**Background**

Builders of small CNC routers buy 12 mm ball screws with the driven end already machined. They need a fixed-end support block that carries this end, lets the screw turn and holds it lengthwise. It is sold as a kit, because the buyer fits the screw with hand tools and has no press or gauges. About 3,000 a year are planned. This is the cheap end of the market, and price decides most sales.

**Goals**

- Hold 800 N of static thrust in either direction.
- Leave no end play once fitted, and give less than 0.01 mm under a 200 N cutting load.
- Run at up to 2,500 rpm.
- Last 3,000 hours at a mean 1,000 rpm and 200 N of thrust, without regreasing.
- Keep wood dust and aluminium chips out of the bearings.
- Let worn parts be renewed without scrapping the block.

**Constraints**

- Mounting to size BK 10: screw axis 22 ±0.02 mm above the machine bed and 30 mm from the block's side faces. The bed has four M6 threads, 46 mm apart across the axis and 13 mm along it. They are reached from above.
- Screw end: a journal 10 mm in diameter and 36 mm long, from the screw's 12 mm shoulder to the drive end. The journal's outer end is threaded M10 x 1. The drive end is 8 mm in diameter and 15 mm long, and must stay free for the motor coupling.
- The carriage passes over the block, so nothing may stand more than 45 mm above the bed.
- Mass of the kit up to 0.5 kg.
- Dry indoor workshop.

## Design

The thrust sets the strength, but the end play sets the layout. A router reverses all day, and any looseness along the screw shows in the cut. I size the load path for 1 kN each way, which leaves some margin over the 800 N asked.

**Two bearings and 36 mm of journal**

The obvious choice is a matched pair of angular-contact bearings. They are stiffer and bear more, but they cost more, and price decides here. Two deep groove bearings 6000-2RS, 10 x 26 x 8 mm, fit the journal and come greased for life. Each is rated 4.6 kN dynamic and 2.0 kN static. The usual axial limit of half the static rating gives 1 kN, so they just reach my figure.

Deep groove bearings have clearance inside, so they need preload. A wave spring is the cheap way, but a 250 N spring gives way when 800 N pushes against it. Instead I put a shim between the outer rings and let a nut on the journal draw the inner rings together across the gap. That takes up the clearance and sets the pair back to back. The shim is chosen for each pair in steps of 0.01 mm. Under 250 N, a gauge reads how far each inner ring stands out on its mating side, and the shim equals the two readings together. A typical one is 0.15 mm. I estimate that preload lands between 150 and 370 N. The buyer needs no gauge for this, only a spanner for the nut and a key for its set screw.

The journal carries a collar, two inner rings, a second collar and the nut: 5.5 + 16 + 5.5 + 8 = 35 mm of the 36 available.

**Clamping the outer rings**

A snap ring in the pocket would be simplest. But each bearing may be 0.12 mm narrow, so the rings could shift by 0.24 mm at every reversal. A cover that seats on the housing face has the same fault. So the cover has a spigot that presses on the front outer ring, and its plate never touches the housing. The gap is 0.35 mm with full-width bearings and 0.35 - 0.24 = 0.11 mm with narrow ones. Errors in pocket depth and spigot length, and a thinner shim, must together take less than that.

Four M4 x 8 screws at 1.2 Nm pull about 1.2 / (0.2 x 0.004) = 1,500 N each. That puts 6 kN on the rings, well above the thrust. The heads sink flush into the 5 mm plate, which leaves a floor of 1 mm under each. The shear there is 1,500 / (π x 7 x 1) = 68 MPa. Bending has yet to be worked out; if it is too high, the counterbores must be shallower and the screws low-headed, so that the heads stay clear of the set screw's key. The 3 Nm that a fitter might give an M4 would raise this to 170 MPa and could bend the cover, so I specify the lower torque with threadlocker.

A thicker plate would hide the nut's set screw. As it is, a 1.5 mm key passes the cover's face by about 0.35 mm.

**Housing**

The pocket is 26 H7 and 20 mm deep. Its bottom shoulder is bored to 20 mm, so it bears on the outer ring and stays clear of the inner ring. Clamp and thrust together press on that ring with 7,000 N over 127 mm², or 55 MPa.

Aluminium would be lighter, but the mass limit doesn't ask for it. Over a 30 °C rise it would also loosen a 26 mm seat by about 0.009 mm against a steel bearing. A casting needs a pattern, and every working face would still be machined. At 3,000 a year I mill the housing from sawn C45 flat bar and blacken it. Base and pocket are cut in one clamping, which is how the 22 ±0.02 mm is to be held.

The block is 60 mm wide. Only the middle 34 mm rises to 39 mm, which leaves 4 mm of wall over the pocket. The shoulders stop at 32.5 mm and take the M6 screws in counterbores 11 mm wide and 6 mm deep. With the screws 13 mm apart in a 25 mm length, only 0.5 mm of skin is left between counterbore and end face, and the edge chamfer thins it to nothing at the mouth. It carries no load, but it can be dented.

At 10 Nm the four M6 screws clamp with about 33 kN. At a friction of 0.15 that holds 5 kN against sliding.

**Keeping chips out**

The bearings have rubber shields, but chips would wear them. A 14 x 22 x 4 mm two-lip seal at each end stops the dirt first, with its open side outward. Its lips need a smooth track, and the nut needs something to push the inner ring with. One collar of 14 mm does both jobs, and the same piece serves at both ends. At 2,500 rpm the lip speed is π x 0.014 x 2,500 / 60 = 1.8 m/s, which is easy for NBR.

The collars are turned from mild steel, with ends ground parallel and the track polished. I leave them unhardened for cost, so the track will wear in time.

**Nut**

The nut is cut from 16 mm square bar, so an ordinary spanner fits. Its corners are turned to 19 mm to enter the cover's 22 mm recess, and a 14 mm boss keeps its wide part away from the seal. At 6 Nm it clamps with about 6 / (0.2 x 0.010) = 3 kN.

An M3 set screw stops it from working loose. Steel on the fine thread would bruise it, so a brass piece goes between them. Both sit in a corner of the nut, where the wall is 4.5 mm thick instead of 3 mm.

**Assembly**

1. Press one seal into the housing and one into the cover, each up to its shoulder, and grease the lips.
2. Gauge the bearings and choose the shim. Then put in the rear bearing, shim and front bearing.
3. Fit the cover and tighten its screws crosswise.
4. Press the brass piece into the nut, start the set screw, and pack nut and collars with the block.

The buyer slides on the rear collar, pushes the journal through the block, adds front collar and nut, boss inward, and tightens the nut and then its set screw. With his own M6 screws still loose, he runs the carriage up to the block so that it lines itself up, then tightens them.

**Check against the brief**

- **Thrust, 800 N:** to be tested. It is inside the 1 kN limit, but preload left in the other bearing uses part of the margin. Some makers allow only a quarter of the static rating, 500 N, and by that the block misses. There is little reserve for a crash. This stays open: unless the bearing maker confirms 800 N, angular-contact bearings of the same size must replace the pair.
- **End play:** none by design at the 200 N cutting load, where the pair stays preloaded; to be confirmed on the first units. Near 800 N, a pair in the lower half of the preload range may lose it in the idle bearing; a thicker shim would then be needed.
- **Give at 200 N:** estimated at 0.005 mm; to be tested.
- **Speed:** met for the seals at 1.8 m/s, where greased NBR allows about 5, and for the bearings, which are listed for well over 10,000 rpm. Their drag, perhaps 0.02 Nm, makes about 5 W of heat at 2,500 rpm; to be tested.
- **Life:** met by calculation for the bearings. At most 200 + 370 = 570 N acts on one bearing, an equivalent load of about 660 N. (4,600 / 660)³ = 338 million turns, or 5,600 hours at 1,000 rpm against the 3,000 asked. The grease life and the wear of the unhardened collars are to be tested. Seal makers usually ask for 45 HRC or more, so if the tracks wear out sooner, the collars must be case-hardened.
- **Dust and chips:** two barriers at each end; to be tested.
- **Renewal:** met. With the block off the screw and its cover removed, the bearings push out from the rear. They must be renewed as a pair, with new seals and a newly gauged shim, so this is a workshop job.
- **Mounting:** met in nominal size. The axis is 22 mm above the base and 30 mm from each side, with 6.6 mm holes on 46 x 13 mm. The ±0.02 mm is an inspection point, not yet shown: the H7 fit alone lets a bearing sit (0.021 + 0.009) / 2 = 0.015 mm off centre. The pocket's height needs ±0.005 mm, or its fit must be tighter.
- **Journal:** met, 35 of 36 mm, with the drive end free.
- **Height:** met, 39 of 45 mm.
- **Mass:** met, about 0.4 of 0.5 kg.
- **Dry workshop:** met with oiled black oxide, which would not do for wet cutting.
- **Price:** not costed; quotes for 3,000 a year are needed before release.

design.py (build123d, millimetres) builds the pieces and their assembly, and ends with product, the parts list, where each made piece names the folder of its shop programs. Its other words: bodies: what moves as one, the first standing still; joins: how the copies of a body hold; joints: a tree, each at 0 in the pose drawn; order: each copy with the way it comes from, and how far; show: about six seconds of the product at work; stands: false if it is held, hung or bolted down; mounted: what a wall, door or bench holds; beside: lies by the product; part_of: the larger machine; yearly: how many are made in a year; spec: the ratings, loads, sizes and flows of such a product.

FILE: design.py
"""The screw's axis is z."""
from build123d import *


SHAFT_D, BEARING_D, BEARING_W = 10, 26, 8
INNER_RING_D, RING_EDGE = 14, 0.3
SHIELD_D, SHIELD_SINK, SHIELD_GAP = 22, 0.3, 0.1

# The shim between the outer rings is selected for each pair, so that the lock nut preloads it with 150 to 370 N.
# Under PRELOAD a gauge reads how far each inner ring stands out on its mating side; the shim is the sum of both
SHIM_BORE, SHIM_T, SHIM_STEP = 22, 0.15, 0.01  # drawn at its usual thickness
PRELOAD = 250  # newtons

# Shaft seal 14 x 22 x 4, open side out, greased between its lips and pressed home against a shoulder
SEAL_BORE, SEAL_D, SEAL_W = 14, 22, 4
SEAL_PRESS, LIP_GRIP = 0.2, 0.6  # as sold: over its seat and under its collar, on the diameter
SEAL_LEAD = 0.4
STOP_D, STOP_T = 20, 1  # the shoulder between each seal and its bearing

# Housing: axis height and bolt pattern to BK 10; the pocket is a housing seat 6000, H7
WIDTH, HEIGHT, LENGTH = 60, 39, 25
AXIS_HEIGHT, SHOULDER_HEIGHT = 22, 32.5
CENTRE_W, STEP_R, HOUSING_EDGE = 34, 1, 0.6
BOLT_ACROSS, BOLT_ALONG, BOLT_HOLE = 46, 13, 6.6
BOLT_CBORE, BOLT_CBORE_DEPTH = 11, 6
SEAT_Z, POCKET_LEAD = 5, 0.5
REAR_SEAT_DEPTH = SEAT_Z - STOP_T
TOP_Y = AXIS_HEIGHT - HEIGHT
SHOULDER_Y = AXIS_HEIGHT - SHOULDER_HEIGHT

# Cover: a turned disc with four flats
COVER_W, COVER_D, COVER_T, COVER_EDGE = CENTRE_W, 45, 5, 0.5
SPIGOT_D, SPIGOT_L, SPIGOT_EDGE = BEARING_D - 0.05, 4.2, 0.3
ROOT_R = 0.4  # at turned shoulders
FRONT_SEAT_DEPTH = COVER_T + SPIGOT_L - STOP_T

# Cover screws ISO 4762 M4, tightened to 1.2 Nm with threadlocker: 6 kN on the outer rings
SCREW_CIRCLE, SCREW_HOLE, SCREW_CBORE = 34.5, 4.5, 7.7
SCREW_D, HEAD_D, HEAD_H, HEAD_EDGE, KEY, KEY_DEPTH = 4, 7, 4, 0.4, 3, 2.2
KEY_MOUTH, KEY_CONE = 3.8, 0.8
SCREW_L, SCREW_PITCH, TAP_DEPTH, CORE_DEPTH = 8, 0.7, 9, 11.5
SCREW_PLACES = PolarLocations(SCREW_CIRCLE / 2, 4, start_angle=45, rotate=False).locations

# Collars and lock nut M10 x 1 (6 Nm) for screw end 10; they come loose with the block
COLLAR_L, COLLAR_EDGE = 5.5, 0.25
COLLAR_LEAD, LEAD_ANGLE = 1, 30  # the ramp begins inside the seal's free lip
NUT_FLATS, NUT_D, NUT_L, NUT_PITCH, NUT_EDGE = 16, 19, 8, 1, 0.5
BOSS_D, BOSS_L, THREAD_LEAD = SEAL_BORE, 2, 0.2  # the boss clears the mouth of the seal
SET_D, SET_L, SET_PITCH, SET_KEY, SET_KEY_DEPTH = 3, 3, 0.5, 1.5, 1.2  # ISO 4026 M3
SET_CORE, SET_TAP_DEPTH = SET_D - SET_PITCH, 3.75
PAD_D, PAD_L, PAD_EDGE = SET_CORE + 0.02, 1.5, 0.1  # a light press fit, which the set screw pushes on
SET_Z = (BOSS_L + NUT_L) / 2
SET_PLACE = Rot(Z=45) * Pos(NUT_D / 2, 0, SET_Z) * Rot(Y=90)  # mouth of the cross hole, in a corner
LOOSE_X, LOOSE_Y = 17, 31

# The stack along the axis: the spigot clamps the outer rings. The gap under the cover is 0.35
# with bearings of full width, and still 0.11 when each is 0.12 narrower, as ISO 492 allows
SHIM_Z = SEAT_Z + BEARING_W
FRONT_BEARING_Z = SHIM_Z + SHIM_T
COVER_Z = FRONT_BEARING_Z + BEARING_W + SPIGOT_L
FRONT_Z = COVER_Z + COVER_T

# One bearing takes the thrust at a time: half its C0, the usual limit, at 2.7 GPa and 5 degrees inside the groove's edge
THRUST = 1000  # rated newtons, either way
UP = (Align.CENTER, Align.CENTER, Align.MIN)
DOWN = (Align.CENTER, Align.CENTER, Align.MAX)


def rims(part, diameter):
    """The circular edges of one diameter, lowest first."""
    circles = part.edges().filter_by(GeomType.CIRCLE)
    return circles.filter_by(lambda edge: abs(2 * edge.radius - diameter) < 0.001).sort_by(Axis.Z)


def make_housing():
    with BuildPart() as housing:
        with BuildSketch() as outline:
            with Locations((0, AXIS_HEIGHT)):
                Rectangle(WIDTH, SHOULDER_HEIGHT, align=(Align.CENTER, Align.MAX))
                Rectangle(CENTRE_W, HEIGHT, align=(Align.CENTER, Align.MAX))
            steps = outline.vertices().group_by(Axis.Y)[1].sort_by(Axis.X)[1:3]
            fillet(steps, STEP_R)
        extrude(amount=LENGTH)
        chamfer(housing.edges().filter_by(Plane.XY), HOUSING_EDGE)
        # Bearing pocket and rear seal seat
        with Locations((0, 0, LENGTH)):
            CounterBoreHole(STOP_D / 2, BEARING_D / 2, LENGTH - SEAT_Z)
        with Locations(Rot(X=180)):
            Hole(SEAL_D / 2, REAR_SEAT_DEPTH)
        chamfer(rims(housing, BEARING_D)[-1], POCKET_LEAD)
        chamfer(rims(housing, SEAL_D)[0], SEAL_LEAD)
        # Blind tapped holes for the cover
        with Locations((0, 0, LENGTH)), Locations(*SCREW_PLACES):
            Hole(SCREW_D / 2, TAP_DEPTH)
            Hole((SCREW_D - SCREW_PITCH) / 2, CORE_DEPTH)
        # Holes for M6 socket screws, from the shoulders through the base
        with Locations(Plane.XZ.offset(-SHOULDER_Y)), Locations((0, LENGTH / 2)):
            with GridLocations(BOLT_ACROSS, BOLT_ALONG, 2, 2):
                CounterBoreHole(BOLT_HOLE / 2, BOLT_CBORE / 2, BOLT_CBORE_DEPTH)
    return housing.part


def make_cover():
    with BuildPart() as cover:
        with BuildSketch():
            Circle(COVER_D / 2)
            Rectangle(COVER_W, COVER_W, mode=Mode.INTERSECT)
        extrude(amount=COVER_T)
        chamfer(cover.edges().group_by(Axis.Z)[-1], COVER_EDGE)
        chamfer(rims(cover, COVER_D).group_by(Axis.Z)[0], COVER_EDGE)
        Cylinder(SPIGOT_D / 2, SPIGOT_L, align=DOWN)
        chamfer(rims(cover, SPIGOT_D)[0], SPIGOT_EDGE)
        fillet(rims(cover, SPIGOT_D)[-1], ROOT_R)
        with Locations((0, 0, COVER_T)):
            CounterBoreHole(STOP_D / 2, SEAL_D / 2, FRONT_SEAT_DEPTH)
        chamfer(rims(cover, SEAL_D)[-1], SEAL_LEAD)
        with Locations((0, 0, COVER_T)), Locations(*SCREW_PLACES):
            CounterBoreHole(SCREW_HOLE / 2, SCREW_CBORE / 2, HEAD_H)
    return cover.part


def make_collar():
    with BuildPart() as collar:
        Cylinder(SEAL_BORE / 2, COLLAR_L, align=UP)
        track = collar.faces().filter_by(GeomType.CYLINDER)[0]
        chamfer(rims(collar, SEAL_BORE), COLLAR_LEAD, angle=LEAD_ANGLE, reference=track)  # lead-in for the lip
        Hole(SHAFT_D / 2)
        chamfer(rims(collar, SHAFT_D), COLLAR_EDGE)
    return collar.part


def make_lock_nut():
    with BuildPart() as nut:
        with Locations((0, 0, BOSS_L)):
            Cylinder(NUT_D / 2, NUT_L - BOSS_L, align=UP)
        chamfer(rims(nut, NUT_D)[-1], NUT_EDGE)
        Box(NUT_FLATS, NUT_FLATS, NUT_L, align=UP, mode=Mode.INTERSECT)
        Cylinder(BOSS_D / 2, BOSS_L, align=UP)
        fillet(rims(nut, BOSS_D)[-1], ROOT_R)
        Hole(SHAFT_D / 2)
        chamfer(rims(nut, SHAFT_D), THREAD_LEAD)
        with Locations(SET_PLACE):
            CounterBoreHole(SET_CORE / 2, SET_D / 2, SET_TAP_DEPTH, NUT_D / 2)
    return nut.part


def make_set_piece():
    with BuildPart() as pad:
        Cylinder(PAD_D / 2, PAD_L, align=DOWN)
        chamfer(rims(pad, PAD_D)[0], PAD_EDGE)
    return pad.part


def make_inner_ring():
    with BuildPart() as ring:
        Cylinder(INNER_RING_D / 2, BEARING_W, align=UP)
        Hole(SHAFT_D / 2)
        fillet(ring.edges().filter_by(GeomType.CIRCLE), RING_EDGE)
    return ring.part


def make_outer_ring():
    # The outer ring with its rubber shields, balls and cage as one solid
    with BuildPart() as ring:
        Cylinder(BEARING_D / 2, BEARING_W, align=UP)
        fillet(rims(ring, BEARING_D), RING_EDGE)
        with Locations(Pos(Z=BEARING_W), Rot(X=180)):
            CounterBoreHole(INNER_RING_D / 2 + SHIELD_GAP, SHIELD_D / 2, SHIELD_SINK)
    return ring.part


def make_shim():
    with BuildPart() as shim:
        Cylinder(BEARING_D / 2, SHIM_T, align=UP)
        Hole(SHIM_BORE / 2)
    return shim.part


def make_seal():
    # Rubber, steel case and garter spring as one solid, at their free sizes
    lip, case = (SEAL_BORE - LIP_GRIP) / 2, (SEAL_D + SEAL_PRESS) / 2
    wall, relief, lip_z, second_lip_z, spring_r, edge = 1, 0.7, 2.8, 0.3, 0.5, 0.25
    heel, back = lip + relief, lip + relief + wall
    with BuildPart() as seal:
        with BuildSketch(Plane.XZ) as section:
            Polygon((heel, 0), (case, 0), (case, SEAL_W), (case - wall, SEAL_W), (case - wall, wall),
                    (back, wall), (back, SEAL_W), (heel, SEAL_W), (lip, lip_z), (heel, SEAL_W / 2),
                    (heel, wall), (SEAL_BORE / 2, second_lip_z), align=None)
            fillet(section.vertices().group_by(Axis.X)[-1], edge)
            with Locations((back, lip_z)):
                Circle(spring_r)
        revolve(axis=Axis.Z)
    return seal.part


def make_cover_screw():
    with BuildPart() as screw:
        Cylinder(HEAD_D / 2, HEAD_H, align=UP)
        fillet(rims(screw, HEAD_D)[-1], HEAD_EDGE)
        Cylinder(SCREW_D / 2, SCREW_L, align=DOWN)
        with BuildSketch(Plane.XY.offset(HEAD_H)):
            RegularPolygon(KEY / 2, 6, major_radius=False)
        extrude(amount=-KEY_DEPTH, mode=Mode.SUBTRACT)
        with Locations((0, 0, HEAD_H)):
            Cone(0, KEY_MOUTH / 2, KEY_MOUTH / 2, align=DOWN, mode=Mode.SUBTRACT)
        with Locations((0, 0, HEAD_H - KEY_DEPTH)):
            Cone(0, KEY / 2 - 0.05, KEY_CONE, align=DOWN, mode=Mode.SUBTRACT)
    return screw.part


def make_set_screw():
    with BuildPart() as screw:
        Cylinder(SET_D / 2, SET_L, align=DOWN)
        chamfer(rims(screw, SET_D)[0], SET_PITCH / 2)
        with BuildSketch():
            RegularPolygon(SET_KEY / 2, 6, major_radius=False)
        extrude(amount=-SET_KEY_DEPTH, mode=Mode.SUBTRACT)
    return screw.part


if __name__ == "__main__":
    outer_ring, inner_ring, seal = make_outer_ring(), make_inner_ring(), make_seal()
    cover_screw, collar = make_cover_screw(), make_collar()
    bearing_places = [Pos(Z=SEAT_Z), Pos(Z=FRONT_BEARING_Z)]
    nut_place = Location((0, LOOSE_Y, NUT_L), (0, 180, 0))
    assembly = Compound(children=[
        Location((0, 0, 0)) * make_housing(),  # Housing-1
        Location((0, 0, REAR_SEAT_DEPTH), (180, 0, 0)) * seal,  # Seal-1
        *[place * outer_ring for place in bearing_places],  # Bearing outer ring
        *[place * inner_ring for place in bearing_places],  # Bearing inner ring
        Location((0, 0, SHIM_Z)) * make_shim(),  # Shim-1
        Location((0, 0, COVER_Z)) * make_cover(),  # Cover-1
        Location((0, 0, FRONT_Z - FRONT_SEAT_DEPTH)) * seal,  # Seal-2
        *[Pos(Z=FRONT_Z - HEAD_H) * place * cover_screw for place in SCREW_PLACES],  # Cover screw
        *[Pos(x, LOOSE_Y) * collar for x in (-LOOSE_X, LOOSE_X)],  # Collar
        nut_place * make_lock_nut(),  # Lock nut-1
        nut_place * SET_PLACE * Pos(Z=-SET_L) * make_set_piece(),  # Set piece-1
        nut_place * SET_PLACE * make_set_screw(),  # Set screw-1
    ])

product = {
    "name": "Ball screw end support block BK10",
    "yearly": 3000,
    "part_of": "ball screw axis of a CNC router",
    "pieces": {
        "Housing": {"folder": "housing", "material": "steel C45", "finish": "blackened steel"},
        "Cover": {"folder": "cover", "material": "steel C45", "finish": "blackened steel"},
        "Collar": {"folder": "collar", "material": "mild steel S235", "finish": "blackened steel"},
        "Lock nut": {"folder": "lock_nut", "material": "mild steel S235", "finish": "blackened steel",
                     "threads": [{"male": False, "d": SHAFT_D, "pitch": NUT_PITCH,
                                  "from": [0, 0, 0], "to": [0, 0, NUT_L]}]},
        "Set piece": {"folder": "set_piece", "material": "brass C360", "finish": "brass"},
        "Bearing outer ring": {"bought": "BEARING 6000-2RS", "finish": "blackened steel"},
        "Bearing inner ring": {"bought": "BEARING 6000-2RS", "finish": "steel"},
        "Shim": {"bought": f"precision shim ring {SHIM_BORE}x{BEARING_D}x{SHIM_T}, "
                           f"selected in steps of {SHIM_STEP} for a preload of {PRELOAD} N",
                 "material": "spring steel", "finish": "steel"},
        "Seal": {"bought": f"radial shaft seal TC {SEAL_BORE}x{SEAL_D}x{SEAL_W} NBR",
                 "material": "rubber NBR", "finish": "black rubber", "grams": 2},
        "Cover screw": {"bought": f"ISO4762 M{SCREW_D}x{SCREW_L}", "finish": "blackened steel"},
        "Set screw": {"bought": f"ISO4026 M{SET_D}x{SET_L}", "finish": "blackened steel"},
    },
    # In use the lock nut clamps both inner rings and both collars to the ball screw as one body;
    # without that screw each ring has a joint of its own
    "bodies": {"block": ["Housing-1"], "rear ring": ["Bearing inner ring-1"], "front ring": ["Bearing inner ring-2"]},
    "joins": [["Seal-1", "Housing-1", "press"], ["Seal-2", "Cover-1", "press"],
              ["Set piece-1", "Lock nut-1", "press"]],
    "joints": [
        {"name": "rear bearing", "type": "hinge", "on": "block", "moves": "rear ring",
         "at": [0, 0, SEAT_Z + BEARING_W / 2], "axis": [0, 0, 1]},
        {"name": "front bearing", "type": "hinge", "on": "block", "moves": "front ring",
         "at": [0, 0, FRONT_BEARING_Z + BEARING_W / 2], "axis": [0, 0, 1]},
    ],
    "stands": False,
    "mounted": ["Housing-1"],
    # Delivered loose, the nut with its set piece and set screw in it
    "beside": ["Collar-1", "Collar-2", "Lock nut-1", "Set piece-1", "Set screw-1"],
    "order": [
        {"put": ["Housing-1"]},
        {"put": ["Seal-1"], "from": [0, 0, -1], "travel": 10},
        {"put": ["Bearing outer ring-1", "Bearing inner ring-1"], "from": [0, 0, 1], "travel": 30},
        {"put": ["Shim-1"], "from": [0, 0, 1], "travel": 20},  # the one gauged for these two bearings
        {"put": ["Bearing outer ring-2", "Bearing inner ring-2"], "from": [0, 0, 1], "travel": 20},
        {"group": "cover", "steps": [
            {"put": ["Cover-1"]},
            {"put": ["Seal-2"], "from": [0, 0, 1], "travel": 15}]},
        {"put": ["@cover"], "from": [0, 0, 1], "travel": 15},
        {"put": [f"Cover screw-{n}" for n in (1, 2, 3, 4)], "from": [0, 0, 1], "travel": 20},
        {"group": "nut", "steps": [
            {"put": ["Lock nut-1"]},
            {"put": ["Set piece-1"], "from": [-1, 1, 0], "travel": 10},
            {"put": ["Set screw-1"], "from": [-1, 1, 0], "travel": 10}]},
        # Nut and collars are packed with the block, and fitted on the machine
        {"put": ["@nut"], "from": [0, 1, 0], "travel": 20},
        {"put": ["Collar-1", "Collar-2"], "from": [0, 1, 0], "travel": 20},
    ],
    "show": [
        {"move": {"rear bearing": 1080, "front bearing": 1080}, "seconds": 3},
        {"move": {"rear bearing": 0, "front bearing": 0}, "seconds": 3},
    ],
    "spec": {
        "size": [WIDTH, None, FRONT_Z],
        "grams": 400,
        "mates": [["Housing-1", "BK 10"], ["Lock nut-1", "M10x1"]],
        "loads": [{"on": "Bearing inner ring-1", "newtons": THRUST, "way": [0, 0, 1]},
                  {"on": "Bearing inner ring-2", "newtons": THRUST, "way": [0, 0, -1]}],
    },
}
